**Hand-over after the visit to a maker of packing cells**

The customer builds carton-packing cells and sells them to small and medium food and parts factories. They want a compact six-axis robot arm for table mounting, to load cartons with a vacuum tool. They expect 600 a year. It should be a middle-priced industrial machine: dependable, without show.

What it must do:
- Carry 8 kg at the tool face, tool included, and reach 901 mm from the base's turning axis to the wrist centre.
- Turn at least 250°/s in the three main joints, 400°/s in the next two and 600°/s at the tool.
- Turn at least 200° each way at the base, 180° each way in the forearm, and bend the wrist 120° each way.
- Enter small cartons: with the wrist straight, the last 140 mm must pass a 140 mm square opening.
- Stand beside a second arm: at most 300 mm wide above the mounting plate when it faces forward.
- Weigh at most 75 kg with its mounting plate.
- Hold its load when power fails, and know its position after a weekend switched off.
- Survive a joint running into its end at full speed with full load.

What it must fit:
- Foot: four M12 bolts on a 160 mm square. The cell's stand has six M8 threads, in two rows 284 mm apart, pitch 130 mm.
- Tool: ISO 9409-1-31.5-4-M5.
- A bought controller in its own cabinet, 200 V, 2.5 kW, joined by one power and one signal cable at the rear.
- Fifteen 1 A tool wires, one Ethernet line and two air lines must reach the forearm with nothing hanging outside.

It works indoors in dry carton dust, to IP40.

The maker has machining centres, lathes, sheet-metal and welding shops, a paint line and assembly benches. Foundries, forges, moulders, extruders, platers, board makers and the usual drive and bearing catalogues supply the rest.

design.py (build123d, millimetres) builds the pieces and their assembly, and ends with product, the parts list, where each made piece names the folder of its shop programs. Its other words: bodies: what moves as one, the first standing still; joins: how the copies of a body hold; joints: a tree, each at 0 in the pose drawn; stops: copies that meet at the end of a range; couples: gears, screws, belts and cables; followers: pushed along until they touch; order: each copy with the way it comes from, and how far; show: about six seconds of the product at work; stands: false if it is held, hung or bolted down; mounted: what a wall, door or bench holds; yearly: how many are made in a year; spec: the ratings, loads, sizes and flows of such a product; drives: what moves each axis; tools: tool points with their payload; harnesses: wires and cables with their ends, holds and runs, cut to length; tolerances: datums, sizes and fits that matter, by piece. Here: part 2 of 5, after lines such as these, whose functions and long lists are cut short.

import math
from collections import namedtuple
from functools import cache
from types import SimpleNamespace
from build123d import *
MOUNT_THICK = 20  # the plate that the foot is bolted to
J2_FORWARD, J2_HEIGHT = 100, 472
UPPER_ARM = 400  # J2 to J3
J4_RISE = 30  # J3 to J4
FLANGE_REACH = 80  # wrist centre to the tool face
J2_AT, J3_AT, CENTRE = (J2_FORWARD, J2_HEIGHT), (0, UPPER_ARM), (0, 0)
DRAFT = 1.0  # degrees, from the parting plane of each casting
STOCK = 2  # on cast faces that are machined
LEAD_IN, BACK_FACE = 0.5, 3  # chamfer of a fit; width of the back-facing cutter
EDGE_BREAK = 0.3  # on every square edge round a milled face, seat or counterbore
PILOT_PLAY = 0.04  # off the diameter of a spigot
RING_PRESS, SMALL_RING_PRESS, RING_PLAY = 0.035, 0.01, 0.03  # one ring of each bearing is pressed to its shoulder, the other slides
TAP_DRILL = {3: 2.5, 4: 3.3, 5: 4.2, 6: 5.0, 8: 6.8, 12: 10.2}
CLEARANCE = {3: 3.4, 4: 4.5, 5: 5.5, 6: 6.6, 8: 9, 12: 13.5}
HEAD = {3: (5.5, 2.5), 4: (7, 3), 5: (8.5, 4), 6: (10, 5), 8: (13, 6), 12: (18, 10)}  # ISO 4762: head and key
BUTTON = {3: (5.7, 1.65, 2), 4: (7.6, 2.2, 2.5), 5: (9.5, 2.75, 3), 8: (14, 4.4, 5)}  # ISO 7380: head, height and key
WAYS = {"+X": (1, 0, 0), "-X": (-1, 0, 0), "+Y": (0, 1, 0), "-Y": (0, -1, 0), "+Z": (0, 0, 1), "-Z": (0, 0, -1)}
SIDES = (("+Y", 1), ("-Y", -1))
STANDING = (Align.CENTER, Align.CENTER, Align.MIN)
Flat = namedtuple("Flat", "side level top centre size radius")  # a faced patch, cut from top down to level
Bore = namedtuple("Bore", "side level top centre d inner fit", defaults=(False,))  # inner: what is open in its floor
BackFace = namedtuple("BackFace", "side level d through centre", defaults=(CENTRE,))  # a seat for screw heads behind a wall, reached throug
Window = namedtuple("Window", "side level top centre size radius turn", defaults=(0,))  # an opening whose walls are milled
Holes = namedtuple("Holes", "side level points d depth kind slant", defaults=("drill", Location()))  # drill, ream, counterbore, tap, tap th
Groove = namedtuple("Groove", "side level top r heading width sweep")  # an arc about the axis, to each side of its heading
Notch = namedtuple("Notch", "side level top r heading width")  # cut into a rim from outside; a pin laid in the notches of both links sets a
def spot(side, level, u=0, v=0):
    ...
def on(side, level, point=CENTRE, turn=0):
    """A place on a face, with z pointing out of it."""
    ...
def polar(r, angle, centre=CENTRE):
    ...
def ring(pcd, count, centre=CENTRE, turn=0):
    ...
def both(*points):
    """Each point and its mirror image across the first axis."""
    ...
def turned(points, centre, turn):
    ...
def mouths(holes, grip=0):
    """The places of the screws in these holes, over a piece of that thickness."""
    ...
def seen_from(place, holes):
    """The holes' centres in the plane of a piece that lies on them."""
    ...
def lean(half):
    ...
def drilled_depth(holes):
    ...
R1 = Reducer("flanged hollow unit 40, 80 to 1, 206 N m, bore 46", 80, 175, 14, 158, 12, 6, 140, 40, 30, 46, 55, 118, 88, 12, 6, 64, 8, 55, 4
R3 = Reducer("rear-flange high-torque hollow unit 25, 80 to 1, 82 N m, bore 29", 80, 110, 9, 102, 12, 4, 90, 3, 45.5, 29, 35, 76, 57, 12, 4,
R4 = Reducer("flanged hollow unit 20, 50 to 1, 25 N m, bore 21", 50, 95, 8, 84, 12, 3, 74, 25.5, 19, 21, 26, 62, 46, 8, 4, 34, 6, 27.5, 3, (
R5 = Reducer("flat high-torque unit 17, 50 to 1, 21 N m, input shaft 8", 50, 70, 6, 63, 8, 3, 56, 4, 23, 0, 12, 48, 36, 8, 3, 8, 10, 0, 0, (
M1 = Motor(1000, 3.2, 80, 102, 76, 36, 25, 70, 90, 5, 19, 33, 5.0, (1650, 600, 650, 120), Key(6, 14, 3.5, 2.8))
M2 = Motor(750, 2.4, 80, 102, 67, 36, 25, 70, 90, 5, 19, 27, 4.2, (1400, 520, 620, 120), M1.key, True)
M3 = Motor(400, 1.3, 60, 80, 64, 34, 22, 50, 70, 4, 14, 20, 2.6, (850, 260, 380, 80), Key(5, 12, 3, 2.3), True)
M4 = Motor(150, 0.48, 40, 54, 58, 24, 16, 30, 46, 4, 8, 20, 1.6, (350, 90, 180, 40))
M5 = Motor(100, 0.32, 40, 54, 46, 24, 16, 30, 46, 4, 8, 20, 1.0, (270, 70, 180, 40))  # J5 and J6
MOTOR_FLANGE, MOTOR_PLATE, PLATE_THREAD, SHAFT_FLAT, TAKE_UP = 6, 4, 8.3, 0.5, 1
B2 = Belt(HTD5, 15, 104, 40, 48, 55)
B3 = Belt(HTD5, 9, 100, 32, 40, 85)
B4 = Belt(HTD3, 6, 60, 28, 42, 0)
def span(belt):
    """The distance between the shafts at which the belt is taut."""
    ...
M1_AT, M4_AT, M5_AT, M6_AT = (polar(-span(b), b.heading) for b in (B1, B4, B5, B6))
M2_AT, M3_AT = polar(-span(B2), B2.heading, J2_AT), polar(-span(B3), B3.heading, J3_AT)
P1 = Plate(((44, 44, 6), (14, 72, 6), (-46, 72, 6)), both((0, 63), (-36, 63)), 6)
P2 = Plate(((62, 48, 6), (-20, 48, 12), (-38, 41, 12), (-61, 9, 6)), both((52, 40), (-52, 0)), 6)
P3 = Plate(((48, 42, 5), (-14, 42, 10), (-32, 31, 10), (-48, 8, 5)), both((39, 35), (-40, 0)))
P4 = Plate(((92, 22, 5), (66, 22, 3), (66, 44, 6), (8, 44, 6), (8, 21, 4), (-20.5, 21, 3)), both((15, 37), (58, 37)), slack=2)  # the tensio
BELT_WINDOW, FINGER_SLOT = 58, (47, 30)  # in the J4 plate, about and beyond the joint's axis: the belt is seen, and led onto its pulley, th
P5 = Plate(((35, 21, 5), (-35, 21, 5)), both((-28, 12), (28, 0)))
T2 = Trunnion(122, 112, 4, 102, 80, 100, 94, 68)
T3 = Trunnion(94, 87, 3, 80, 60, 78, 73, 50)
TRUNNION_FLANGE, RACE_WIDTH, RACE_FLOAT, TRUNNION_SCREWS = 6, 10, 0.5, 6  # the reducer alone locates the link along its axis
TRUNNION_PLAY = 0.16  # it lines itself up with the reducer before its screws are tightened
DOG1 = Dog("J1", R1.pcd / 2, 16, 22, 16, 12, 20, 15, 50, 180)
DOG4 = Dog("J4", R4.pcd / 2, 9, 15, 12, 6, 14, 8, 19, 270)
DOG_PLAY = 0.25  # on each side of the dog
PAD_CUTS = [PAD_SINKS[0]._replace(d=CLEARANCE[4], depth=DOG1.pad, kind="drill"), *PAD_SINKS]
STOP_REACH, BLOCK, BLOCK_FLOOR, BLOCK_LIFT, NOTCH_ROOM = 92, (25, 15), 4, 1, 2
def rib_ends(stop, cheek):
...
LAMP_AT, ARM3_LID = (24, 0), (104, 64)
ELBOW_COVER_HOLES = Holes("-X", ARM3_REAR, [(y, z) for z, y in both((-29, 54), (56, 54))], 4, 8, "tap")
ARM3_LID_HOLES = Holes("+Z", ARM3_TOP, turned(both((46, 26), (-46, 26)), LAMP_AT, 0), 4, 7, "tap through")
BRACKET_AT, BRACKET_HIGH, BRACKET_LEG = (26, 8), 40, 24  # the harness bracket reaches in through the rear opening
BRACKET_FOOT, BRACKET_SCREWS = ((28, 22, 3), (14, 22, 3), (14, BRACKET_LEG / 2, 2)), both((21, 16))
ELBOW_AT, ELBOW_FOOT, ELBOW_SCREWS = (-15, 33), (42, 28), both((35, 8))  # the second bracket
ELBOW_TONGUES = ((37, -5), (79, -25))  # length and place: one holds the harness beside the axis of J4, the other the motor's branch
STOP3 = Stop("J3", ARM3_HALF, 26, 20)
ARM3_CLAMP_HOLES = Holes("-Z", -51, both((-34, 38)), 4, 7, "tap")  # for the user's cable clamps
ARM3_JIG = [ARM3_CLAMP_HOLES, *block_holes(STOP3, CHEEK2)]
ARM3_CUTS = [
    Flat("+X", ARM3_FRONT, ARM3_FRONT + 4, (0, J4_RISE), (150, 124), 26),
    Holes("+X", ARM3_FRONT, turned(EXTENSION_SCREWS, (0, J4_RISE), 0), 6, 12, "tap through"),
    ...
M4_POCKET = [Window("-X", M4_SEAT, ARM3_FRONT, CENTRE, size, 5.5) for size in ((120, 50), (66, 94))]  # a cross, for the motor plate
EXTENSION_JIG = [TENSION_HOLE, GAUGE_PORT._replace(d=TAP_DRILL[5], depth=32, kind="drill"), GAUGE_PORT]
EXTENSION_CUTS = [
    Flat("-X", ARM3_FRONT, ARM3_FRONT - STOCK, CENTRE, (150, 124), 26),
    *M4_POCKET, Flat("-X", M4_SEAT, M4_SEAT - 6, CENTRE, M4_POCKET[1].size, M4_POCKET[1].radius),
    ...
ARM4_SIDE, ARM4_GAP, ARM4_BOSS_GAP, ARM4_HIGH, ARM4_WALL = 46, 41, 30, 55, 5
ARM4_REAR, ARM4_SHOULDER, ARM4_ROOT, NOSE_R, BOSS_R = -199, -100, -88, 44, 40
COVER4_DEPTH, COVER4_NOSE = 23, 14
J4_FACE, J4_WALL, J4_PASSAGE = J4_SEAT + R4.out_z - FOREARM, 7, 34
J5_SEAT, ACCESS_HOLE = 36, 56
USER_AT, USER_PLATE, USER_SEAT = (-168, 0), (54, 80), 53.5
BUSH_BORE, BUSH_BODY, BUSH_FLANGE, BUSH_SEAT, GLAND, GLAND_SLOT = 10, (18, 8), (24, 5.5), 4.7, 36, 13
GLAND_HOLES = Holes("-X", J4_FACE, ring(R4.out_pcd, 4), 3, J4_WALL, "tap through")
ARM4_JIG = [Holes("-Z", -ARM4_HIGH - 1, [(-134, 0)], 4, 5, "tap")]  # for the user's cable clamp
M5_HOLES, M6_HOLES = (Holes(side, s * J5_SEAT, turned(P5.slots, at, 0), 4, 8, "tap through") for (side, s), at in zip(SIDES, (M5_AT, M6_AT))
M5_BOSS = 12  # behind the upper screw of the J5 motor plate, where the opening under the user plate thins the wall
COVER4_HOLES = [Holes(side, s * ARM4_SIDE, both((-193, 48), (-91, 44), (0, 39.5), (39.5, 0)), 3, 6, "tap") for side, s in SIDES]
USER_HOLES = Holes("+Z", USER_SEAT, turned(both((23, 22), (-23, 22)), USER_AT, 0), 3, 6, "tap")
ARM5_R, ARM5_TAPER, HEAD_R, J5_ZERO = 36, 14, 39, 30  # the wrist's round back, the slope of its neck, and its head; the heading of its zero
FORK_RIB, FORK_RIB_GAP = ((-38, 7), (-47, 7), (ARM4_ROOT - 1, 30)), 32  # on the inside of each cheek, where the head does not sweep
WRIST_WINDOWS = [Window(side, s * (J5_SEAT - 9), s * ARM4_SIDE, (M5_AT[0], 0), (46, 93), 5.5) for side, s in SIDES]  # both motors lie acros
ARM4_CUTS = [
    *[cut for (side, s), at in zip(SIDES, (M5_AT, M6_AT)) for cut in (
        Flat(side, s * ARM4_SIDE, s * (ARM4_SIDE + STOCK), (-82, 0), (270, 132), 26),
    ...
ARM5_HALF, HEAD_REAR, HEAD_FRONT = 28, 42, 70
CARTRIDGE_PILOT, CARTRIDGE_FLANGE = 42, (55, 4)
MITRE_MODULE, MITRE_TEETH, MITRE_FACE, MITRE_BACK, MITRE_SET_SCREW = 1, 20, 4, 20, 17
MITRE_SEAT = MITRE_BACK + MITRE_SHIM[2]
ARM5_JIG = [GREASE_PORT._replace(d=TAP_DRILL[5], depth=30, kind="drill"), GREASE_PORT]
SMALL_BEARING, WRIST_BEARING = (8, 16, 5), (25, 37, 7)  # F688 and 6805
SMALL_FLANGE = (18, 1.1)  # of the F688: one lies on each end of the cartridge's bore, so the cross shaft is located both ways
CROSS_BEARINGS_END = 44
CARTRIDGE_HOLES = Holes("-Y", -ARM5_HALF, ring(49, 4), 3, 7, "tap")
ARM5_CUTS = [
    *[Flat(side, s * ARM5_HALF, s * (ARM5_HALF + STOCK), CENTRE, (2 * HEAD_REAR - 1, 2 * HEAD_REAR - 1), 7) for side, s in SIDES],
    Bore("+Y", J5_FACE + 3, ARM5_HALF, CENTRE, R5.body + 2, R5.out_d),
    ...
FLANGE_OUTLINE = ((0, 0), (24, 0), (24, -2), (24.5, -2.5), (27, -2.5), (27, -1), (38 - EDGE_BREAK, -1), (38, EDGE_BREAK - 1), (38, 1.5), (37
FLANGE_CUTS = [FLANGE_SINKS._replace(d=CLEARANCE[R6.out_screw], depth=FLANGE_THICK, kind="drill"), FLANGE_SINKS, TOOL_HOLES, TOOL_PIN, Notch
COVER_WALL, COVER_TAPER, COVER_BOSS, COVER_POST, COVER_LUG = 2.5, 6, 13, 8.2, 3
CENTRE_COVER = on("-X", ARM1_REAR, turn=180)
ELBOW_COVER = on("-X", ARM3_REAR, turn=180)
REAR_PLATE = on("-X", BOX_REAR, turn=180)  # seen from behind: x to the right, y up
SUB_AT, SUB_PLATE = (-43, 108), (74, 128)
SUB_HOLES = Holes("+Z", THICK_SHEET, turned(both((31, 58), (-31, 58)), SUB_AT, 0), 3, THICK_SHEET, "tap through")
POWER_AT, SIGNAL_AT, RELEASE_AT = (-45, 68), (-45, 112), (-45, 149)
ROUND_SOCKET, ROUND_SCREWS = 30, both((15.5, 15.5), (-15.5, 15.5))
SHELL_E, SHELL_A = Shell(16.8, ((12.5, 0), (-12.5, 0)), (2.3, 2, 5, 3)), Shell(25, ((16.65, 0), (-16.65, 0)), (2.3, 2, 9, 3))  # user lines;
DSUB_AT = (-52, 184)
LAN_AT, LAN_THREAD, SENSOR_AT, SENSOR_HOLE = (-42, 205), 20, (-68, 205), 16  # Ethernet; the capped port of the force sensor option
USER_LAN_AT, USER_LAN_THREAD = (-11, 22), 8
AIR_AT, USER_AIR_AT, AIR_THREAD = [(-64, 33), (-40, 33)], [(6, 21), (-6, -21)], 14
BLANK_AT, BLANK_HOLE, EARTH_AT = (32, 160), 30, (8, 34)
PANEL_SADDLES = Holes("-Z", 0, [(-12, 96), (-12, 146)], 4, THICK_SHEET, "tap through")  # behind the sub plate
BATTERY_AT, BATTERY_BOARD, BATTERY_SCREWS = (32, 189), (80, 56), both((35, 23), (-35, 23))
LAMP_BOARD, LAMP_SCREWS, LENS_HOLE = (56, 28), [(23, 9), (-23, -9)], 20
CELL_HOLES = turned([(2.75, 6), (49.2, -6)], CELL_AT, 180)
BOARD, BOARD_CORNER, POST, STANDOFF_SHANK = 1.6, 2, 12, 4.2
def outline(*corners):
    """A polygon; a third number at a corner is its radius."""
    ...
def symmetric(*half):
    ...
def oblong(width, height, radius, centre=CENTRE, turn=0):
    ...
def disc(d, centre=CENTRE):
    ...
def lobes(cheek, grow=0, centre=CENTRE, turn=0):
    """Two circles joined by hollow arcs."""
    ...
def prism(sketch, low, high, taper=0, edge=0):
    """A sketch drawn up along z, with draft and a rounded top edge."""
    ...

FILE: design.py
def across(sketch, y0, y1):
    """A side view (x, z), drawn straight from y0 to y1."""
    return Plane.XZ * prism(sketch, -y1, -y0)


def slab(sketch, half, edge=0):
    """A side view (x, z) on the parting plane, drawn out to both sides with draft."""
    with BuildPart() as part:
        add(Plane.XZ * prism(sketch, 0, half, DRAFT, edge))
        mirror(about=Plane.XZ)
    return part.part


def one_side(sketch, y, taper=DRAFT):
    """The half of a slab that reaches from the parting plane to y."""
    half = Plane.XZ * prism(sketch, 0, abs(y), taper)
    return half if y < 0 else half.mirror(Plane.XZ)


def spun(*corners):
    """A section (r, z) revolved about z."""
    with BuildPart() as part:
        revolve(Plane.XZ * outline(*corners), Axis.Z)
    return part.part


def removed(cut):
    """The solids that a machined feature takes away."""
    if isinstance(cut, Flat):
        return [on(cut.side, cut.level, cut.centre) * prism(oblong(*cut.size, cut.radius), 0, abs(cut.top - cut.level) + 0.5)]
    if isinstance(cut, Window):
        return [on(cut.side, cut.level, cut.centre, cut.turn) * prism(oblong(*cut.size, cut.radius), 0, abs(cut.top - cut.level) + 0.5)]
    if isinstance(cut, BackFace):
        return [on(cut.side, cut.level, cut.centre) * prism(disc(cut.d), -BACK_FACE, 0)]
    if isinstance(cut, (Groove, Notch)):
        with BuildSketch() as slot:
            if isinstance(cut, Groove):
                SlotArc(Edge.make_circle(cut.r, start_angle=-cut.sweep, end_angle=cut.sweep), cut.width)
            else:
                SlotCenterPoint((cut.r + cut.width / 2, 0), (cut.r, 0), cut.width)
        return [on(cut.side, cut.level, turn=cut.heading) * prism(slot.sketch, 0, abs(cut.top - cut.level) + 0.5)]
    r = cut.d / 2
    if isinstance(cut, Bore):
        high, low = abs(cut.top - cut.level), -1 if cut.inner == cut.d else 0
        mouth = [(r, high - LEAD_IN), (r + LEAD_IN + 0.2, high + 0.2)] if cut.fit else [(r, high + 0.2)]
        return [on(cut.side, cut.level, cut.centre) * spun((0, low), (r, low), *mouth, (0, high + 0.2))]
    deep = drilled_depth(cut)
    end = [(TAP_DRILL[cut.d] / 2, -cut.depth), (TAP_DRILL[cut.d] / 2, -deep)] if cut.kind == "tap" else []
    hole = spun((0, 0), (r, 0), (r, -cut.depth), *end, (0, -deep))
    return [place * hole for place in mouths(cut)]


def machined(blank, cuts):
    with BuildPart() as part:
        add(blank)
        for cut in cuts:
            if not isinstance(cut, Holes):
                add(removed(cut), mode=Mode.SUBTRACT)
        if holes := [hole for cut in cuts if isinstance(cut, Holes) for hole in removed(cut)]:
            add(holes, mode=Mode.SUBTRACT)
    return part.part


# ================================================================ castings: skin, cored room, fork gap, machining
PRINT = 24  # how far a core stands out of the casting


def window_core(window):
    """The sand that leaves machining stock in a window's mouth, from the parting plane out to its print."""
    less = 2 * (STOCK - lean(abs(window.top)))
    return one_side(oblong(*(size - less for size in window.size), window.radius, window.centre, window.turn), window.top + math.copysign(PRINT, window.top))


def stop_rib(stop, cheek, grow=0):
    """The side view of a stop's rib, with machining stock on its ends."""
    inner, outer = (math.hypot(STOP_REACH + s * BLOCK[0] / 2, stop.length) + s * (1.5 + grow) for s in (-1, 1))
    with BuildSketch() as rib:
        Circle(outer)
        Circle(inner, mode=Mode.SUBTRACT)
        for end, heading in rib_ends(stop, cheek):
            with Locations(polar(STOCK + lean(stop.side) + grow, heading, end)):
                Rectangle(2 * outer, 4 * outer, rotation=heading, align=(Align.MIN, Align.CENTER), mode=Mode.SUBTRACT)
    return rib.sketch


def stop_notches(stop, cheek, centre):
    """In both edges of the left cheek, on its inner side; a skin stays over them."""
    with BuildSketch() as notches:
        Circle(math.hypot(STOP_REACH + BLOCK[0] / 2, stop.length) + 2 * NOTCH_ROOM)
        Circle(STOP_REACH - BLOCK[0] / 2 - NOTCH_ROOM, mode=Mode.SUBTRACT)
        add(outline(CENTRE, *[polar(2 * STOP_REACH, cheek.heading + s * stop.flank) for s in (-1, 1)]), mode=Mode.SUBTRACT)
        add(outline(CENTRE, *[polar(2 * STOP_REACH, cheek.heading + angle) for angle in (-70, 0, 70)]), mode=Mode.INTERSECT)
    return across(Pos(*centre) * notches.sketch, stop.side, stop.side + BLOCK_LIFT + BLOCK[1] + NOTCH_ROOM)


def base_plan(inset):
    r = BASE_R - inset
    with BuildSketch() as plan:
        with BuildLine():
            Polyline((0, r), (BOX_REAR - 10, r), (BOX_REAR - 10, -r), (0, -r))
            ThreePointArc((0, -r), (r, 0), (0, r))
        make_face()
    return plan.sketch


def base_scallops(grow):
    """The hollows between the box and the column that free the rear bolts."""
    with BuildPart() as part:
        section = outline((WAIST_Y - grow, 0), (BASE_R + 30, 0), (2 * BASE_R - WAIST_Y - grow, 2 * WAIST_HIGH - WAIST_LOW + grow / 4), (WAIST_Y - grow, WAIST_LOW + grow / 4, 40))
        extrude(Plane.YZ.offset(BOX_FRONT - grow - 2) * section, grow + 2 - BOX_FRONT)
        split(bisect_by=Plane((BOX_FRONT - grow, BASE_R, 0), z_dir=(1, 2 * lean(1), 0)))
        Cylinder(BASE_R - grow, BASE_TOP, align=STANDING, mode=Mode.SUBTRACT)
        mirror(about=Plane.XZ)
    return part.part


@cache
def base_skin():
    up = lean(BASE_R)
    rear, lid = BOX_REAR - STOCK - up, BOX_TOP + STOCK + up
    with BuildPart() as part:
        extrude(base_plan(0), BASE_TOP)
        add(slab(outline((rear, BOX_BOTTOM - up), (FOOT, BOX_BOTTOM - up), (FOOT, DECK + up), (BOX_FRONT + 2, DECK + up), (BOX_FRONT - 2, lid), (rear, lid)), FOOT / 2), mode=Mode.INTERSECT)
        add(base_scallops(0), mode=Mode.SUBTRACT)
        sole = slab(outline((-FOOT, -STOCK - up), (FOOT, -STOCK - up), (FOOT, FOOT_HEIGHT + up), (-FOOT, FOOT_HEIGHT + up)), FOOT / 2 + 1)
        half, middle = FOOT / 2, FOOT / 2 + lean(FOOT / 2)
        plan = outline((middle, 0), (half, half, FOOT_CORNER), (-half, half, FOOT_CORNER), (-middle, 0), (-half, -half, FOOT_CORNER), (half, -half, FOOT_CORNER))
        add(sole & prism(plan, -10, 2 * FOOT_HEIGHT))
        add(spun((BASE_R - 2, FOOT_HEIGHT - 1), (BASE_R + FOOT_BLEND, FOOT_HEIGHT - 1), (BASE_R + 1, FOOT_HEIGHT + 2.5, FOOT_BLEND), (BASE_R - 2, FOOT_HEIGHT + 3 * FOOT_BLEND)))  # blends the column into the foot
        add(slab(oblong(BAR_SCREWS + BAR_WIDTH + 4, BAR_WIDTH + 4, BAR_WIDTH / 2 + 1, (0, BAR_HEIGHT)), BAR_FACE))  # pads of the transport plates
        add(one_side(oblong(WINDOW_COVER[0] + 4, WINDOW_COVER[1] + 18, 5, polar(6, 270, WINDOW_AT)), -BAR_FACE))  # and of the inspection cover
        add(spun((0, BOX_TOP), (BASE_R, BOX_TOP), (BASE_R, BASE_TOP + STOCK), (0, BASE_TOP + STOCK + up)))  # the neck
    return part.part


@cache
def base_room():
    rear, roof, deck = BOX_REAR + 11, BOX_TOP - 11, J1_SEAT - J1_DECK
    with BuildPart() as part:
        extrude(base_plan(BASE_WALL), BASE_TOP)
        add(across(outline((rear, BASE_FLOOR), (FOOT, BASE_FLOOR), (FOOT, deck), (BOX_FRONT + 10, deck), (BOX_FRONT + 6, roof), (rear, roof)), -FOOT, FOOT), mode=Mode.INTERSECT)
        add(base_scallops(BASE_WALL), mode=Mode.SUBTRACT)
        for _, s in SIDES:
            add(prism(oblong(*LEDGE, (LEDGE_AT[0], s * LEDGE_AT[1])), M1_FACE - 12, M1_FACE - 1.5), mode=Mode.SUBTRACT)  # ledge of the motor plate
            add(prism(oblong(56, 16, 7, (LEDGE_AT[0], s * 64)), M1_FACE - 2, M1_FACE + STOCK), mode=Mode.SUBTRACT)
            for point in BAR_HOLES[0].points:
                add(across(disc(BAR_BOSS[0], point), *sorted((s * BAR_BOSS[1], s * BASE_R))), mode=Mode.SUBTRACT)
        for holes, reach in zip((*RISER_HOLES, BASE_SADDLES[0]), LUG_REACH):
            (y, z), long = holes.points[0], BASE_R - abs(holes.points[0][0]) + reach
            add(on("+X", holes.level, (math.copysign(BASE_R - long / 2, y), z)) * prism(oblong(long, LUG_HIGH, 4), 0, holes.depth), mode=Mode.SUBTRACT)
        add(prism(disc(BOTTOM_OPENING), -PRINT, BASE_FLOOR + 1))
        add(slab(outline((BOX_REAR - PRINT, 21), (rear + 4, 21), (rear + 4, 219), (BOX_REAR - PRINT, 219)), 79))  # behind the connector plate
        add(across(outline((BOX_REAR - PRINT, 0), (BOX_REAR, 0), (BOX_REAR, BASE_TOP), (BOX_REAR - PRINT, BASE_TOP)), -BASE_R - 4, BASE_R + 4))  # and its seat
        add(slab(outline((rear + 1, roof - 4), (BOX_FRONT - 3, roof - 4), (BOX_FRONT - 3, BOX_TOP + PRINT), (rear + 1, BOX_TOP + PRINT)), 80))  # under the lid
    return part.part


def make_mounting_plate():
    with BuildPart() as plate:
        extrude(oblong(*MOUNT), MOUNT_THICK)
        chamfer(plate.faces().sort_by(Axis.Z)[-1].edges(), EDGE_BREAK)
    return machined(plate.part, MOUNT_CUTS + MOUNT_JIG)


def make_base():
    return machined(base_skin() - base_room(), BASE_CUTS + BASE_JIG)


def dimples(half, points):
    """They sink the heads of the fixture screws under both cheek faces."""
    return [on(side, s * (half - DIMPLE), point) * prism(disc(14), 0, DIMPLE + STOCK, -8) for side, s in SIDES for point in points]


@cache
def arm1_skin():
    half = ARM1_SIDE + STOCK
    with BuildPart() as part:
        add(spun((0, ARM1_BOTTOM - STOCK - lean(NECK_R)), (NECK_R, ARM1_BOTTOM - STOCK), (NECK_R, ARM1_TOP + 1, 40), (0, ARM1_TOP + 1)))
        add(slab(lobes(CHEEK1, lean(ARM1_SIDE), J2_AT, CHEEK1.heading), half))
        add(dimples(ARM1_SIDE, ARM1_FIXTURE), mode=Mode.SUBTRACT)
    return part.part


@cache
def arm1_gap():
    """Between the cheeks, and behind the seat of the centre cover."""
    front, top, rear = J2_FORWARD + CHEEK1.r0 + PRINT, J2_HEIGHT + CHEEK1.r0 + PRINT, -NECK_R - PRINT
    with BuildPart() as part:
        add(across(outline((rear, ARM1_TOP), ARM1_BROW, ARM1_NOSE, ARM1_CHIN, (front, ARM1_CHIN[1]), (front, top), (rear, top)), -ARM1_GAP, ARM1_GAP))
        add(across(outline((rear, ARM1_FLOOR + STOCK), (ARM1_REAR, ARM1_FLOOR + STOCK), (ARM1_REAR, top), (rear, top)), -ARM1_GAP - 6, ARM1_GAP + 6))
        notches = stop_notches(STOP2, CHEEK1, J2_AT)
        add([notches, notches.mirror(Plane.XZ)])  # the upper arm lands on both cheeks
    return part.part


@cache
def arm1_room():
    floor, roof, wall = ARM1_FLOOR + STOCK, ARM1_TOP - ARM1_WALL, ARM1_WALL
    with BuildPart() as part:
        add(spun((0, floor - 2), (NECK_R - wall - 4, floor - 2), (NECK_R - wall - 4, roof + 1, 30), (0, roof + 1)))
        add(across(disc(2 * (CHEEK1.r1 - wall), polar(CHEEK1.length, CHEEK1.heading, J2_AT)), -ARM1_ROOM, ARM1_ROOM))
        limit = outline((ARM1_REAR + 12, floor), (ARM1_CHIN[0] - wall, floor), (ARM1_NOSE[0] - wall, ARM1_NOSE[1]), (ARM1_BROW[0] - wall, roof, BROW_FILLET), (ARM1_REAR + 12, roof))
        add(across(limit, -ARM1_SIDE, ARM1_SIDE), mode=Mode.INTERSECT)
        add(spun((DOG1.r - 3 * GROOVE_ROOF, floor), (2 * NECK_R, floor), (2 * NECK_R, floor + GROOVE_ROOF), (DOG1.r - 1.5 * GROOVE_ROOF, floor + GROOVE_ROOF)), mode=Mode.SUBTRACT)
        add(window_core(M2_WINDOW))
        add(one_side(oblong(90, 90, 21, M2_AT, B2.heading), -ARM1_SIDE - PRINT))  # for the harness
        add(prism(disc(ARM1_HATCH), floor, ARM1_TOP + 4))
        add(across(outline((ARM1_REAR - 6, floor + 8), (-30, floor + 8), (-30, roof - 18), (ARM1_REAR - 6, roof - 18)), -ARM1_OPENING, ARM1_OPENING))
        add(across(outline((ARM1_REAR - 6, roof - 20), (-20, roof - 20), (-20, ARM1_TOP + 4), (ARM1_REAR - 6, ARM1_TOP + 4)), -30, 30))
    return part.part


def make_arm_1():
    return machined(arm1_skin() - arm1_gap() - arm1_room(), ARM1_CUTS + ARM1_JIG)


def arm2_body(inset):
    """Barrel and upper block, turned down to a round waist between them."""
    r, flat, slope = BARREL_R + lean(ARM2_HALF) - inset, ARM2_FRONT - inset, 15
    with BuildSketch() as barrel:
        with BuildLine():
            front = polar(r, slope)
            ThreePointArc((-r, 0), (0, -r), front)
            FilletPolyline(front, polar((front[0] - flat) / math.sin(math.radians(slope)), 90 + slope, front), (flat, 140), radius=60)
            Polyline((flat, 140), (-r, 140), (-r, 0))
        make_face()
    block = outline((-81 + inset, 110), (flat, 110), (flat, 330), (-66 + inset, 330), (-81 + inset, 240, 200))
    with BuildSketch(Plane.XZ) as waist:
        with BuildLine():
            low, middle, high = (polar(WAIST_SWEEP + inset, angle, (WAIST_R + WAIST_SWEEP, WAIST_Z)) for angle in (240, 180, 108))
            under, over = polar(60, 330, low), polar(60, 18, high)
            ThreePointArc(low, middle, high)
            Polyline(high, over, (over[0], 340), (0, 340), (0, -90), (under[0], -90), under, low)
        make_face()
    with BuildPart() as turned_down:
        revolve(waist.sketch, Axis.Z)
    with BuildPart() as part:
        add(slab(barrel.sketch, ARM2_HALF - inset, 6).split(Plane.XY.offset(WAIST_Z), Keep.BOTTOM))
        add(slab(block, ARM2_HALF - inset, 18 - inset).split(Plane.XY.offset(WAIST_Z), Keep.TOP))
        add(Pos(WAIST_X, 0, 0) * turned_down.part, mode=Mode.INTERSECT)
        if not inset:
            fillet([edge for edge in part.edges() if edge.geom_type in (GeomType.BSPLINE, GeomType.HYPERBOLA) and abs(edge.center().Z - WAIST_Z) < 45], 8)
    return part.part


@cache
def arm2_skin():
    with BuildPart() as part:
        add(arm2_body(0))
        add(slab(lobes(CHEEK2, lean(ARM2_SIDE), J3_AT, CHEEK2.heading), ARM2_SIDE + STOCK))
        add(dimples(ARM2_SIDE, ARM2_FIXTURE), mode=Mode.SUBTRACT)
        back = -BARREL_R - lean(ARM2_HALF)
        crease = outline((back + 0.8, CREASE_Z), (back - 1, CREASE_Z + 3), (back - 1, CREASE_Z - 3))
        add([one_side(crease, s * ARM2_HALF, -DRAFT) for _, s in SIDES], mode=Mode.SUBTRACT)
        add([one_side(stop_rib(STOP2, CHEEK1), s * (ARM2_HALF + BLOCK_LIFT + BLOCK[1])) for _, s in SIDES])
    return part.part


def arm2_gap(wall=0, half=ARM2_GAP):
    """Between the cheeks; with a wall."""
    top, front, rear = UPPER_ARM + CHEEK2.r0 + PRINT, CHEEK2.r0 + PRINT, ARM2_CROTCH[0][0]
    with BuildSketch() as fork:
        add(outline(*ARM2_CROTCH, (front, ARM2_CROTCH[-1][1]), (front, top), (rear, top)))
        if wall:
            offset(amount=wall)
    axis = Plane(spot("+Y", 0, *polar(SCALLOP_R, SCALLOP_SLOPE + 90, SCALLOP_AT)), WAYS["+Y"], spot("+Y", 0, *polar(1, SCALLOP_SLOPE)))
    scallop = axis * prism(disc(2 * (SCALLOP_R + wall)), -20, 80)
    gap = across(fork.sketch, -half, half) + (scallop & across(outline((rear, SCALLOP_AT[1] - 4 - 3 * wall), (0, SCALLOP_AT[1] - 4 - 3 * wall), (0, top), (rear, top)), -half, half))
    return gap if wall else gap + stop_notches(STOP3, CHEEK2, J3_AT)


@cache
def arm2_room():
    with BuildPart() as part:
        add(arm2_body(ARM2_WALL))
        add(across(disc(2 * (CHEEK2.r1 - ARM2_WALL - 1), polar(CHEEK2.length, CHEEK2.heading, J3_AT)), -ARM2_ROOM, ARM2_ROOM))
        add(arm2_gap(ARM2_WALL, ARM2_SIDE), mode=Mode.SUBTRACT)
        add(across(disc(2 * BARREL_R - 6), J2_FACE - J2_WALL - STOCK, ARM2_HALF), mode=Mode.SUBTRACT)  # round the reducer
        add(across(disc(T2.race + 16), -ARM2_HALF, ARM2_RING - ARM2_HALF), mode=Mode.SUBTRACT)  # round the bearing
        add(across(disc(20, (0, J2_ZERO - 2)), -ARM2_HALF, ARM2_RING - ARM2_HALF), mode=Mode.SUBTRACT)
        add([across(stop_rib(STOP2, CHEEK1, 16), *sorted((s * (ARM2_HALF - 16), s * ARM2_HALF))) for _, s in SIDES], mode=Mode.SUBTRACT)  # behind the stop's ribs
        add(window_core(M3_WINDOW))
        add(one_side(oblong(68, 70, 10, M3_AT, B3.heading), -ARM2_SIDE - PRINT))  # for the harness
    return part.part


def make_arm_2():
    return machined(arm2_skin() - arm2_gap() - arm2_room(), ARM2_CUTS + ARM2_JIG + BLOCK2_HOLES)


def arm3_bevels(inset):
    """The four bevels of the forearm, which run out toward the elbow."""
    front = sum(OCTAGON_REAR[:2]) - OCTAGON_REAR[2]
    with BuildPart() as part:
        loft([Plane.YZ.offset(x) * outline(*[polar(reach - 1.6 * inset, a, (0, z)) for a in (0, 90, 180, 270)])
              for x, z, reach in ((ARM3_REAR - 8, -10, 182), (ARM3_FRONT + 4, J4_RISE + 1, front - 2))], ruled=True)
    return part.part


@cache
def arm3_skin():
    rear, front, high = ARM3_REAR - STOCK - 1, ARM3_FRONT + STOCK + 1, OCTAGON_REAR[1] + 0.5
    with BuildPart() as part:
        add(slab(outline((rear - 12, -41), (2, -60, 110), (84, J4_RISE - high - 1, 60), (front + 12, J4_RISE - high), (front + 12, J4_RISE + high - 3), (80, ARM3_TOP + 3, 60), (-32, ARM3_TOP + 3, 50), (rear - 12, ARM3_TOP - 15)), ARM3_HALF, 5))
        add(slab(outline((rear, -80), (front, -80), (front, 110), (rear, 110)), ARM3_HALF + 1), mode=Mode.INTERSECT)
        add(arm3_bevels(0), mode=Mode.INTERSECT)
        add(one_side(stop_rib(STOP3, CHEEK2), ARM3_HALF + BLOCK_LIFT + BLOCK[1]))
    return part.part

@cache
def arm3_room():
    rear, front, roof = ARM3_REAR + 12, ARM3_FRONT - 12, ARM3_TOP - 7
    with BuildPart() as part:
        add(across(outline((rear, -42), (2, -53, 100), (82, -17, 60), (front, -17), (front, roof), (rear + 12, roof), (rear, roof - 5)), ARM3_WALL - ARM3_HALF, ARM3_HALF - ARM3_WALL))
        add(arm3_bevels(ARM3_WALL), mode=Mode.INTERSECT)
        add(across(disc(R3.body + 18), J3_FACE - J3_WALL - STOCK, ARM3_HALF), mode=Mode.SUBTRACT)
        add(across(disc(R3.body + 18), -ARM3_HALF, 14 - ARM3_HALF) & across(disc(2 * ARM3_FRONT, (46 - ARM3_FRONT, -20)), -ARM3_HALF, 0), mode=Mode.SUBTRACT)
        add(on("+X", front - 4, (45 + ARM3_WALL - ARM3_HALF, J4_RISE)) * prism(oblong(90, 48, 4), 0, 16 + PRINT))  # the J4 motor reaches in here
        add(across(disc(18, (0, J3_ZERO)), -ARM3_HALF, 14 - ARM3_HALF), mode=Mode.SUBTRACT)
        add(across(stop_rib(STOP3, CHEEK2, 6), ARM3_HALF - 12, ARM3_HALF), mode=Mode.SUBTRACT)  # behind the stop's rib
        add([place * prism(disc(14), -12, 0) for place in mouths(ARM3_CLAMP_HOLES)], mode=Mode.SUBTRACT)
        add(on("-X", rear + 4, (-4, 21)) * prism(oblong(72, 102, 10), 0, 16 + PRINT))  # a straight key reaches the J4 plate screws through here
        add(prism(oblong(ARM3_LID[0] - 24, ARM3_LID[1] - 14, 8, LAMP_AT), roof - 4, ARM3_TOP + PRINT))
    return part.part


def make_arm_3():
    return machined(arm3_skin() - arm3_room(), ARM3_CUTS + ARM3_JIG)


def octagon(wide, high, bevel):
    return symmetric((wide, high - bevel, 4), (wide - bevel, high, 4), (bevel - wide, high, 4), (-wide, high - bevel, 4))


def extension_skin():
    with BuildPart() as part:
        loft([Plane.YZ.offset(ARM3_FRONT - STOCK) * octagon(*OCTAGON_REAR), Plane.YZ.offset(EXTENSION_FRONT + STOCK) * octagon(*OCTAGON_FRONT)], ruled=True)
    return part.part


def extension_room():
    with BuildPart() as part:
        for pocket, end in zip(M4_POCKET, (J4_SEAT - 13, M4_SEAT - STOCK)):  # the first goes on, for the belt
            add(on("+X", 0) * prism(oblong(*(size - 2 * STOCK for size in pocket.size), pocket.radius), ARM3_FRONT - STOCK, end, 1.5))
    return part.part


def make_arm_3_extension():
    return machined(extension_skin() - extension_room(), EXTENSION_CUTS + EXTENSION_JIG)


def arm4_side_view(grow, rear, shoulders=True):
    high, r = ARM4_HIGH + grow, NOSE_R + grow
    half = [(0, r), (ARM4_SHOULDER + 18, r), (ARM4_SHOULDER + 7, high), (rear, high)] if shoulders else [(0, r), (rear, r)]
    with BuildSketch() as sketch:
        with BuildLine():
            Polyline(*half, *[(x, -z) for x, z in half[::-1]])
            ThreePointArc((0, -r), (r, 0), (0, r))
        make_face()
    return sketch.sketch


@cache
def arm4_skin():
    return slab(arm4_side_view(lean(ARM4_SIDE), ARM4_REAR - STOCK - 1), ARM4_SIDE + STOCK)


@cache
def arm4_gap():
    with BuildPart() as part:
        add(prism(symmetric((NOSE_R + PRINT, ARM4_GAP), (ARM4_ROOT, ARM4_GAP, 6)), -ARM4_HIGH - PRINT, ARM4_HIGH + PRINT))
        for side, s in SIDES:
            add(on(side, s * ARM4_BOSS_GAP) * prism(disc(2 * BOSS_R), 0, ARM4_GAP), mode=Mode.SUBTRACT)
            add(on(side, s * FORK_RIB_GAP) * prism(symmetric(*FORK_RIB), 0, ARM4_GAP), mode=Mode.SUBTRACT)
    return part.part


@cache
def arm4_room():
    rear, front, high = J4_FACE + J4_WALL + STOCK, ARM4_ROOT - 4, ARM4_HIGH - ARM4_WALL
    with BuildPart() as part:
        add(across(outline((rear, -high, 3), (front, -high, 6), (front, high - 2, 6), (rear, high - 2, 3)), 8 - J5_SEAT, J5_SEAT - 8))
        add(mouths(ARM4_JIG[0])[0] * prism(disc(14), -9, 0), mode=Mode.SUBTRACT)
        add([window_core(window) for window in WRIST_WINDOWS])
        add(slab(oblong(16, 76, 6, (rear + 8.5, 0)), ARM4_SIDE + PRINT))
        for (_, s), (_, z) in zip(SIDES, (M6_AT, M5_AT)):
            add(one_side(oblong(46, 44, 6, (rear + 23.5, z)), s * (ARM4_SIDE + PRINT)))  # for the fingers, beside each motor's plugs
        add(prism(oblong(USER_PLATE[0] - 18, USER_PLATE[1] - 14, 6, USER_AT), high - 16, ARM4_HIGH + PRINT))
        add(mouths(M5_HOLES)[0] * prism(disc(M5_BOSS), -M5_HOLES.depth, 0), mode=Mode.SUBTRACT)
        add(on("+X", front - 2) * prism(disc(ACCESS_HOLE), 0, 10))  # for the driver, to the J4 output screws
        add(on("+X", rear + 4) * prism(disc(ACCESS_HOLE + 3), 0, front - rear - 4))
    return part.part


def make_arm_4():
    return machined(arm4_skin() - arm4_gap() - arm4_room(), ARM4_CUTS + ARM4_JIG)


@cache
def arm5_skin():
    with BuildSketch() as side:
        with BuildLine():
            top, bottom = polar(ARM5_R, 90 - ARM5_TAPER), polar(ARM5_R, ARM5_TAPER - 90)
            ThreePointArc(top, (-ARM5_R, 0), bottom)
            Polyline(bottom, polar(36, ARM5_TAPER, bottom), polar(36, -ARM5_TAPER, top), top)
        make_face()
    with BuildPart() as part:
        add(slab(side.sketch, ARM5_HALF - 0.5))
        add(slab(disc(2 * ARM5_R - 3), ARM5_HALF + STOCK))
        head = on("+X", 0) * spun((0, HEAD_REAR - 3), (HEAD_R, HEAD_REAR + 0.5, 2), (HEAD_R, FLANGE_REACH), (0, FLANGE_REACH))
        add(head & slab(symmetric((HEAD_FRONT + STOCK + lean(HEAD_R), 2 * HEAD_R), (0, 2 * HEAD_R)), HEAD_R + 1))
    return part.part


def make_arm_5():
    return machined(arm5_skin(), ARM5_CUTS + ARM5_JIG)


# ================================================================ moulded covers: the rim lies on z = 0
def screw_notch(r, floor, edge):
    """Open toward +x and upward, with draft; r is its half width at the floor."""
    deep = 40
    half = r + lean(deep)
    with BuildSketch() as slot:
        SlotCenterPoint((deep / 2, 0), CENTRE, 2 * half)
    return Pos(0, 0, floor + deep) * Rot(180, 0, 0) * prism(slot.sketch, 0, deep, DRAFT, edge)


def above_rim(edges):
    return [edge for edge in edges if edge.center().Z > 0.01]


def with_notches(outside, inside, screws, m, seat, wall):
    """Sinks each screw (x, y, outward angle) in a notch. Gives the cover's outside, and the hollow with its screw holes. Inside corners have half the wall as their radius."""
    r, floor = BUTTON[m][0] / 2 + wall / 2 + 0.1, seat - wall if seat > 2 * wall else 0
    places = [Pos(x, y) * Rot(0, 0, angle) for x, y, angle in screws]
    notch, lining = screw_notch(r, seat, wall / 2), screw_notch(r + wall, floor, 0.8 * wall if floor else 0)
    with BuildPart() as shell:
        add(outside)
        add([place * notch for place in places], mode=Mode.SUBTRACT)
    with BuildPart() as hollow:
        add(inside)
        for place in places:
            add(place * lining, mode=Mode.SUBTRACT)
            fillet(above_rim(hollow.edges(Select.NEW)), wall / 2)
        for place in places:
            if floor:
                add(place * spun((0, 0), (COVER_POST / 2, 0), (COVER_POST / 2 + lean(floor), floor, wall / 4), (r + 0.2, floor), (r + 0.2, seat), (0, seat)), mode=Mode.SUBTRACT)
            with Locations(place):
                Cone(CLEARANCE[m] / 2 + 0.35, CLEARANCE[m] / 2 + 0.2, seat, align=STANDING)
    return shell.part, hollow.part


def moulding(outside, hollow):
    with BuildPart() as part:
        add(outside)
        add(hollow, mode=Mode.SUBTRACT)
    return part.part


def side_cover_form(cheek):
    outside, inside = (prism(lobes(cheek, -w), 0, cheek.depth - w, COVER_TAPER, cheek.edge - w) for w in (0, COVER_WALL))
    gate_pad = prism(oblong(2, 12, 0.5, (cheek.length + cheek.r1 - 0.9, 0)), 0, 2, DRAFT)
    return with_notches(outside + gate_pad, inside, [(x, y, math.copysign(90, y)) for x, y in cheek.screws], 4, COVER_BOSS, COVER_WALL)


@cache
def make_arm_1_side_cover():
    return moulding(*side_cover_form(CHEEK1))


@cache
def make_arm_2_side_cover():
    return moulding(*side_cover_form(CHEEK2))


def centre_cover_form():
    def dome(w):
        low, high, r = ARM1_FLOOR + 1 + w, ARM1_TOP + 5 - w, NECK_R + 3 - w
        drum = Pos(0, 0, ARM1_REAR) * Rot(-90, 0, 0) * spun((0, low), (r, low + 3, 4 - w), (r, high - 5, 50 - w), (0, high))
        return drum.split(Plane.XY, Keep.TOP)
    screws = [(x, y, 0 if x > 0 else 180) for x, y in seen_from(CENTRE_COVER, CENTRE_COVER_HOLES)]
    return with_notches(dome(0), dome(COVER_WALL), screws, 4, COVER_LUG, COVER_WALL)


def make_arm_1_centre_cover():
    return moulding(*centre_cover_form())


def elbow_cover_form():
    low, high, crown, crown_at, sweep = -44, ARM3_TOP - 9, 35, 6, 118

    def cap(w):
        with BuildPart() as part:
            extrude(oblong(2 * (ARM3_HALF - w), high - low - 2 * w, 12 - w, (0, (low + high) / 2)), crown + 2, taper=2)
            with Locations((0, crown_at, crown - sweep)):
                Cylinder(sweep - w, 4 * ARM3_HALF, rotation=(0, 90, 0), mode=Mode.INTERSECT)
            fillet(part.faces().sort_by(Axis.Z)[-1].edges(), 8 - w)
        return part.part
    screws = [(x, y, 0 if x > 0 else 180) for x, y in seen_from(ELBOW_COVER, ELBOW_COVER_HOLES)]
    return with_notches(cap(0), cap(COVER_WALL), screws, 4, COVER_LUG, COVER_WALL)


def make_arm_3_rear_cover():
    return moulding(*elbow_cover_form())


def wrist_cover_form():
    wall, lip, crease = 2, 2, 3.5  # the creases are rounded

    def hood(w):
        bevel = COVER4_DEPTH - lip - 0.6 * w
        with BuildPart() as part:
            ConvexPolyhedron([(x, y, z) for z, drop, back in ((0, 0, 0), (lip - 0.4 * w, 0.1, 0.1), (COVER4_DEPTH - w, bevel, 0.7 * bevel))
                              for x, y in both((ARM4_SHOULDER + 19 - w - back, ARM4_HIGH - 12 - 0.4 * w - drop), (ARM4_SHOULDER + 7 - 0.4 * w - back, ARM4_HIGH - w - drop), (ARM4_REAR + w + z / 30, ARM4_HIGH - w - drop))],
                             align=None)  # over the motors
            fillet(above_rim(part.edges()), crease - w)
            if w:
                with Locations(*both((ARM4_SHOULDER + 23, NOSE_R + 6))):  # solid in front of the shoulders' screws
                    Box(20, 20, COVER4_DEPTH, align=STANDING, mode=Mode.SUBTRACT)
            add(prism(arm4_side_view(-w, ARM4_SHOULDER - 12, False), 0, COVER4_NOSE - w, 4, 6 - w))  # over belt and pulley
            seam = part.edges(Select.NEW)
            fillet(seam.group_by(Axis.Z)[-1] if w else above_rim(seam), wall / 2)
        return part.part
    screws = [(x, y, math.copysign(90, y) if y else 0) for x, y in COVER4_HOLES[0].points]
    return with_notches(hood(0), hood(wall), screws, 3, COVER_LUG, wall)


@cache
def make_arm_4_side_cover():
    return moulding(*wrist_cover_form())


# ================================================================ sheet pieces: the underside lies on z = 0
def pierced(sketch, *cutouts):
    with BuildSketch() as blank:
        add(sketch)
        add(list(cutouts), mode=Mode.SUBTRACT)
    return blank.sketch


def discs(d, points):
    return [disc(d, p) for p in points]


def sheet(blank, thickness=SHEET, taps=()):
    with BuildPart() as part:
        extrude(blank, thickness)
        for holes in taps:
            add(removed(holes), mode=Mode.SUBTRACT)
    return part.part


def tapped(points, m, thickness=THICK_SHEET):
    return Holes("+Z", thickness, points, m, thickness, "tap through")


def make_base_cover():
    return sheet(pierced(oblong(BOX_FRONT + 2 - BOX_REAR, 2 * BASE_R, 2, ((BOX_FRONT + 2 + BOX_REAR) / 2, 0)), *discs(CLEARANCE[4], BOX_LID_HOLES.points)))


def make_arm_1_top_cover():
    shape = symmetric((ARM1_BROW[0] - 1, 63, 4), (-32, 60, 12), (ARM1_REAR + 0.5, 35, 3))
    return sheet(pierced(shape, *discs(CLEARANCE[4], ARM1_LID_HOLES.points)))


def make_arm_3_top_cover():
    holes = [*discs(CLEARANCE[4], seen_from(on("+Z", ARM3_TOP, LAMP_AT), ARM3_LID_HOLES)), disc(LENS_HOLE), *discs(STANDOFF_SHANK, LAMP_SCREWS)]
    return sheet(pierced(oblong(*ARM3_LID, 6), *holes))


def make_bottom_plate():
    return sheet(pierced(disc(BOTTOM_PLATE), *discs(CLEARANCE[4], [*BOTTOM_HOLES.points, *turned(ANCHOR_TAPS[0].points, ANCHOR_AT, 0)])))


CONNECTOR_TAPS = [tapped([*SUB_HOLES.points, *turned(SHELL_E.screws, DSUB_AT, 0)], 3), tapped([EARTH_AT, *PANEL_SADDLES.points], 4)]
SUB_TAPS = [tapped([*turned(ROUND_SCREWS, POWER_AT, 0), *turned(ROUND_SCREWS, SIGNAL_AT, 0), *turned(SHELL_A.screws, RELEASE_AT, 0)], 3)]
USER_TAPS = [tapped(SHELL_E.screws, 3)]


def dsub_cutout(shell, centre=CENTRE, play=1):
    return oblong(shell.nose + 1.7 + play, 10 + play, 2, centre)


def connector_plate_blank():
    high = BOX_TOP + SHEET - BOX_BOTTOM
    return pierced(oblong(2 * BASE_R - 2, high - 2, 4, (0, BOX_BOTTOM + high / 2)), *discs(CLEARANCE[4], seen_from(REAR_PLATE, REAR_HOLES)),
                   oblong(SUB_PLATE[0] - 24, SUB_PLATE[1] - 8, 4, SUB_AT), dsub_cutout(SHELL_E, DSUB_AT), *discs(AIR_THREAD + 0.4, AIR_AT),
                   disc(LAN_THREAD + 0.4, LAN_AT), disc(SENSOR_HOLE, SENSOR_AT),
                   disc(BLANK_HOLE, BLANK_AT), *discs(STANDOFF_SHANK, turned(BATTERY_SCREWS, BATTERY_AT, 0)))


def make_connector_plate():
    return sheet(connector_plate_blank(), THICK_SHEET, CONNECTOR_TAPS)


def sub_plate_blank():
    return pierced(oblong(*SUB_PLATE, 4, SUB_AT), *discs(CLEARANCE[3], SUB_HOLES.points), *discs(ROUND_SOCKET, (POWER_AT, SIGNAL_AT)), dsub_cutout(SHELL_A, RELEASE_AT))


def make_connector_sub_plate():
    return sheet(sub_plate_blank(), THICK_SHEET, SUB_TAPS)


def user_plate_blank():
    return pierced(oblong(*USER_PLATE, 6), *discs(CLEARANCE[3], seen_from(on("+Z", USER_SEAT, USER_AT), USER_HOLES)), dsub_cutout(SHELL_E),
                   *discs(AIR_THREAD + 0.4, USER_AIR_AT), disc(USER_LAN_THREAD + 0.4, USER_LAN_AT))


def make_user_plate():
    return sheet(user_plate_blank(), THICK_SHEET, USER_TAPS)


def make_inspection_cover():
    return sheet(pierced(oblong(*WINDOW_COVER, WINDOW_AT), *discs(CLEARANCE[3], WINDOW_HOLES.points)))


def groove_piece(dog, start, end, play):
    """What fills a dog's groove between two headings."""
    with BuildSketch() as blank:
        Circle(dog.r + dog.width / 2 - play)
        Circle(dog.r - dog.width / 2 + play, mode=Mode.SUBTRACT)
        add(outline(CENTRE, polar(2 * dog.r, start), polar(2 * dog.r, end)), mode=Mode.INTERSECT)
    return blank.sketch


def stop_dog(dog):
    return sheet(groove_piece(dog, -dog.half, dog.half, DOG_PLAY), dog.thick)


def make_j1_stop_dog():
    return stop_dog(DOG1)


def make_j4_stop_dog():
    return stop_dog(DOG4)


def pad_blank(dog):
    return groove_piece(dog, 0, dog.pad_arc, 0) + disc(dog.width, polar(dog.r, dog.pad_arc))


@cache
def make_j1_stop_pad():
    return sheet(pad_blank(DOG1), DOG1.pad, PAD_CUTS)


@cache
def make_j4_stop_pad():
    return sheet(pad_blank(DOG4), DOG4.pad)


@cache
def make_transport_plate():
    with BuildSketch() as blank:
        SlotCenterToCenter(BAR_SCREWS, BAR_WIDTH)
        with GridLocations(BAR_SCREWS, 0, 2, 1):
            Circle(CLEARANCE[8] / 2, mode=Mode.SUBTRACT)
    return sheet(blank.sketch, MOTOR_PLATE)


def motor_plate_blank(plate, motor):
    with BuildSketch() as blank:
        add(symmetric(*plate.outline))
        Circle(motor.pilot / 2 + 0.15, mode=Mode.SUBTRACT)
        with Locations(*[(x + (TAKE_UP - plate.slack) / 2, y) for x, y in plate.slots]):
            SlotCenterToCenter(TAKE_UP + plate.slack, CLEARANCE[4], mode=Mode.SUBTRACT)  # the motor slides to tension the belt
        if plate is P4:
            add(disc(BELT_WINDOW, (span(B4), 0)) - oblong(motor.frame + 4, 2 * BELT_WINDOW, 1), mode=Mode.SUBTRACT)
            add(oblong(*FINGER_SLOT, 8, (span(B4) + FINGER_SLOT[0] / 2, 0)), mode=Mode.SUBTRACT)
    return blank.sketch


def motor_plate_taps(plate, motor):
    return [tapped(ring(motor.pcd, 4), motor.screw, plate.thick), *[GUARD_HOLES] * (plate is P1)]


def motor_plate(plate, motor):
    return sheet(motor_plate_blank(plate, motor), plate.thick, motor_plate_taps(plate, motor))


def make_j1_motor_plate():
    return motor_plate(P1, M1)


def make_j2_motor_plate():
    return motor_plate(P2, M2)


def make_j3_motor_plate():
    return motor_plate(P3, M3)


def make_j4_motor_plate():
    return motor_plate(P4, M4)


@cache
def make_wrist_motor_plate():
    return motor_plate(P5, M5)


def leg(tip):
    """Half the outline of a bracket's leg along -x, with a neck for the cable tie."""
    return (tip + 15, BRACKET_LEG / 2, 0.5), *tongue(tip + 15, tip)


def tongue(root, tip):
    """Half the outline of a tongue along -x, whose ears keep the cable tie on."""
    return (root, 5, 2), (tip + 5, 5, 1), (tip + 5, 8, 1), (tip, 8, 2)


@cache
def make_cable_plate():
    return sheet(pierced(symmetric((6, 22, 3), (-6, 22, 3), *tongue(-6, -TIE_REACH - 10)), *discs(CLEARANCE[4], TIE_SCREWS)), THICK_SHEET)


def angle_bracket(foot, upright, width, taps=()):
    """The foot lies along +x. The upright is drawn along -x, and is bent up about the heel."""
    with BuildPart() as part:
        extrude(foot, THICK_SHEET)
        extrude(Plane((0, 0, 0), (0, 0, -1), (1, 0, 0)) * upright, THICK_SHEET)
        with BuildSketch(Plane.XZ):
            with Locations((HEEL, HEEL)):
                Circle(HEEL)
                Circle(BEND_RADIUS, mode=Mode.SUBTRACT)
            Rectangle(HEEL, HEEL, align=(Align.MIN, Align.MIN), mode=Mode.INTERSECT)
        extrude(amount=width / 2, both=True)
        for holes in taps:
            add(removed(holes), mode=Mode.SUBTRACT)
    return part.part


def cable_bracket_flats():
    half = BRACKET_LEG / 2
    return pierced(symmetric(*BRACKET_FOOT, (HEEL, half)), *discs(CLEARANCE[4], BRACKET_SCREWS)), symmetric((-HEEL, half), *leg(-BRACKET_HIGH)), BRACKET_LEG


def make_cable_bracket():
    return angle_bracket(*cable_bracket_flats())


def anchor_bracket_flats():
    foot, width, high = ANCHOR
    return symmetric((foot, width / 2, 3), (HEEL, width / 2)), symmetric((-HEEL, width / 2), (-high, width / 2, 3)), width


def make_anchor_bracket():
    return angle_bracket(*anchor_bracket_flats(), ANCHOR_TAPS)


def elbow_bracket_flats():
    (foot, width), (short, near), (long, far) = ELBOW_FOOT, *ELBOW_TONGUES
    root, half = 15 - short, width / 2
    tongues = [[(u, at + s * v, r) for u, v, r in tongue(root, -tip)[::s]] for tip, at in ((short, near), (long, far)) for s in (1, -1)]
    upright = outline((-HEEL, half), (root, half, 3), *tongues[0], *tongues[1], *tongues[2], *tongues[3][:-1], (-2 * HEEL, far - 5, 3), (-2 * HEEL, -half, 2), (-HEEL, -half))
    return pierced(symmetric((foot, half, 3), (HEEL, half)), *discs(CLEARANCE[4], ELBOW_SCREWS)), upright, width


def make_elbow_bracket():
    return angle_bracket(*elbow_bracket_flats())


def make_belt_guard():
    (rear, front), (skirt, gap), t = GUARD_SPAN, GUARD_SKIRT, THICK_SHEET
    inner, outer, top = BEND_RADIUS, BEND_RADIUS + t, GUARD_HIGH + t
    half = ((GUARD_HIGH, GUARD_HALF, inner), (0, GUARD_HALF, outer), (0, GUARD_FOOT), (t, GUARD_FOOT), (t, GUARD_HALF + t, inner), (top, GUARD_HALF + t, outer))
    with BuildPart() as part:
        extrude(Plane((rear, 0, 0), (0, 0, 1), (1, 0, 0)) * symmetric(*half), front - rear)
        add(across(outline((rear, GUARD_HIGH), (skirt, GUARD_HIGH, inner), (skirt, gap), (skirt - t, gap), (skirt - t, top, outer), (rear, top)), outer - GUARD_HALF, GUARD_HALF - outer))
        with Locations(*GUARD_HOLES.points):
            Hole(CLEARANCE[4] / 2)
        add(removed(GUARD_SADDLE), mode=Mode.SUBTRACT)
    return part.part


def make_gland_plate():
    with BuildSketch() as blank:
        Circle(GLAND / 2)
        for turn in (45, 135):
            SlotCenterToCenter(R4.out_pcd, 8, rotation=turn)
        add([*discs(CLEARANCE[3], GLAND_HOLES.points), disc(GLAND_SLOT)], mode=Mode.SUBTRACT)
        Rectangle(GLAND, GLAND_SLOT - 2, align=(Align.MIN, Align.CENTER), mode=Mode.SUBTRACT)  # it goes over the harness from the side
    return sheet(blank.sketch, THICK_SHEET)


def make_battery_board():
    return sheet(pierced(oblong(*BATTERY_BOARD, BOARD_CORNER), *discs(3.2, BATTERY_SCREWS), *discs(2.6, CELL_HOLES)), BOARD)


def make_lamp_board():
    return sheet(pierced(oblong(*LAMP_BOARD, BOARD_CORNER), *discs(3.2, LAMP_SCREWS)), BOARD)


# ================================================================ turned pieces: sections (r, z)
def trunnion_section(t, cheek, reach):
    """z = 0 is the cheek's outer face; the journal begins at the inner link's face, reach further in."""
    flange, body, seat, bore, end = t.flange / 2, (t.body - TRUNNION_PLAY) / 2, (t.journal - RING_PLAY) / 2, t.bore / 2, -reach - RACE_FLOAT - RACE_WIDTH
    return ((bore + 4, 0), (flange - LEAD_IN, 0), (flange, -LEAD_IN), (flange, -TRUNNION_FLANGE), (body, -TRUNNION_FLANGE), (body, LEAD_IN - cheek), (body - LEAD_IN, -cheek),
            (seat + 3, -cheek), (seat + 3, -reach), (seat, -reach), (seat, end + LEAD_IN), (seat - LEAD_IN, end), (bore + 2, end), (bore, end + 2), (bore, -4))


def sleeve_section(reducer, passage, wall, length, thick, gland=False):
    """z = 0 is the inner face of the link's wall. The tube lines the spinning bore of the reducer; the flange is caught between link and reducer."""
    head, tube, flange = passage / 2 + 0.04, reducer.bore / 2 - 0.75, passage / 2 + SLEEVE_FLANGE
    bore, top = tube - thick, -0.2 if gland else 2
    mouth, *throat = ((BUSH_FLANGE[0] / 2, top), (bore, -BUSH_SEAT), (BUSH_FLANGE[0] / 2, -BUSH_SEAT)) if gland else ((bore + 3, top), (bore, -1))
    return (mouth, (head - LEAD_IN, top), (head, top - LEAD_IN), (head, SLEEVE_FLANGE - wall), (flange, SLEEVE_FLANGE - wall), (flange, 0.2 - wall), (tube, 0.2 - wall),
            (tube, -length), (bore + LEAD_IN, -length), (bore, LEAD_IN - length), *throat)


J2_TRUNNION = trunnion_section(T2, ARM1_SIDE - ARM1_GAP, ARM1_SIDE - ARM2_HALF)
J3_TRUNNION = trunnion_section(T3, ARM2_SIDE - ARM2_GAP, ARM2_SIDE - ARM3_HALF)
J2_TRUNNION_HOLES, J3_TRUNNION_HOLES = (Holes("+Z", 0, ring(t.pcd, TRUNNION_SCREWS), CLEARANCE[t.screw], TRUNNION_FLANGE) for t in (T2, T3))
J1_SLEEVE = sleeve_section(R1, J1_PASSAGE, ARM1_FLOOR - J1_FACE, 108, 1.5)
J4_SLEEVE = sleeve_section(R4, J4_PASSAGE, J4_WALL, 68, 1, gland=True)
CARTRIDGE_NOSE, CARTRIDGE_FLOOR = MITRE_SEAT + SMALL_FLANGE[1] - ARM5_HALF, CROSS_BEARINGS_END - SMALL_FLANGE[1] - ARM5_HALF
CARTRIDGE_MOUTH, CARTRIDGE_RECESS = 0.2, SMALL_FLANGE[0] / 2 + 0.5
CARTRIDGE_SEAT, CARTRIDGE_JOURNAL, CAP_SEAT = (SMALL_BEARING[1] - SMALL_RING_PRESS) / 2, (WRIST_BEARING[0] + SMALL_RING_PRESS) / 2, (WRIST_BEARING[1] + RING_PLAY) / 2

CARTRIDGE = ((CARTRIDGE_SEAT, CARTRIDGE_FLOOR - CARTRIDGE_MOUTH), (CARTRIDGE_SEAT + CARTRIDGE_MOUTH, CARTRIDGE_FLOOR), (CARTRIDGE_RECESS, CARTRIDGE_FLOOR), (CARTRIDGE_RECESS, 17.5),
             (12, 17.5), (CARTRIDGE_JOURNAL, 17), (CARTRIDGE_JOURNAL, 9), (14, 9), (14, 4), (27.5, 4), (27.5, 0),
             ((CARTRIDGE_PILOT - PILOT_PLAY) / 2, 0), ((CARTRIDGE_PILOT - PILOT_PLAY) / 2, -3.5), (20.5, -4), (12, -4), (12, CARTRIDGE_NOSE),
             (CARTRIDGE_SEAT + CARTRIDGE_MOUTH, CARTRIDGE_NOSE), (CARTRIDGE_SEAT, CARTRIDGE_NOSE + CARTRIDGE_MOUTH))
CARTRIDGE_BOLTS = Holes("+Z", CARTRIDGE_FLANGE[1], CARTRIDGE_HOLES.points, CLEARANCE[3], CARTRIDGE_FLANGE[1])
BEARING_CAP = ((19, 0), (34.5, 0), ((R5.od - PILOT_PLAY) / 2, 0.5), ((R5.od - PILOT_PLAY) / 2, R5.flange), (23, R5.flange), (23, 10), (17, 10), (17, 8.5), (CAP_SEAT, 8.5), (CAP_SEAT, 0.5))
BEARING_CAP_HOLES = Holes("+Z", R5.flange, ring(R5.pcd, R5.count), CLEARANCE[3], R5.flange)
CROSS_JOURNAL = (SMALL_BEARING[0] - 0.01) / 2
CROSS_SHAFT = ((0, -36), (3.6, -36), (CROSS_JOURNAL, -35.6), (CROSS_JOURNAL, 0), (5.25, 0), (5.25, 3), (4, 3), (4, 11.6), (3.6, 12), (0, 12))  # the collar bears on the outer bearing
CROSS_SHAFT_FLATS = [Flat("+X", 4 - SHAFT_FLAT, 4, (0, z), (20, 5), 2.2) for z in (MITRE_SET_SCREW - CROSS_BEARINGS_END, 7.5)]


def make_j2_trunnion():
    return machined(spun(*J2_TRUNNION), [J2_TRUNNION_HOLES])


def make_j3_trunnion():
    return machined(spun(*J3_TRUNNION), [J3_TRUNNION_HOLES])


def make_j1_cable_sleeve():
    return spun(*J1_SLEEVE)


def make_j4_cable_sleeve():
    return spun(*J4_SLEEVE)


def make_wrist_cartridge():
    return machined(spun(*CARTRIDGE), [CARTRIDGE_BOLTS])


def make_wrist_bearing_cap():
    return machined(spun(*BEARING_CAP), [BEARING_CAP_HOLES])


def make_cross_shaft():
    return machined(spun(*CROSS_SHAFT), CROSS_SHAFT_FLATS)


def make_tool_flange():
    return machined(spun(*FLANGE_OUTLINE), FLANGE_CUTS)


# ================================================================ bought units
def out_thread(r):
    return 1.5 * r.out_screw + 2


def stop_pin_place(dog):
    return Pos(*polar(-dog.r, dog.heading))


def make_reducer_housing(r, cover_screws=False, dog=None):
    """Circular spline, outer race and input cover. The flange stands on z = 0 and the output looks up."""
    body, top, seal, race = (r.body - PILOT_PLAY) / 2, r.out_z - 4, r.shaft / 2 + 0.45, r.out_d / 2 + 0.45
    with BuildPart() as part:
        add(spun((seal, -r.depth), (body - 0.8, -r.depth), (body, 0.8 - r.depth), (body, 0), (r.od / 2, 0), (r.od / 2, r.flange), (body, r.flange),
                 (body, top - 0.8), (body - 0.8, top), (race, top), (race, 2), (seal, 2)))
        with PolarLocations(r.pcd / 2, r.count, 180 / r.count):
            Hole(CLEARANCE[r.screw] / 2)
        if dog:  # it slides over the sunk screws; the stop pin stands opposite
            with Locations((0, 0, r.flange - r.sunk)):
                with PolarLocations(r.pcd / 2, r.count, 180 / r.count):
                    Cylinder(HEAD[r.screw][0] / 2 + 0.5, r.sunk, align=STANDING, mode=Mode.SUBTRACT)
            with Locations(stop_pin_place(dog)):
                Cylinder(dog.pin / 2, dog.pin_length, align=STANDING, mode=Mode.SUBTRACT)
        if cover_screws:
            with PolarLocations(r.pcd / 2, 2, 90):
                Hole(2)
    return part.part
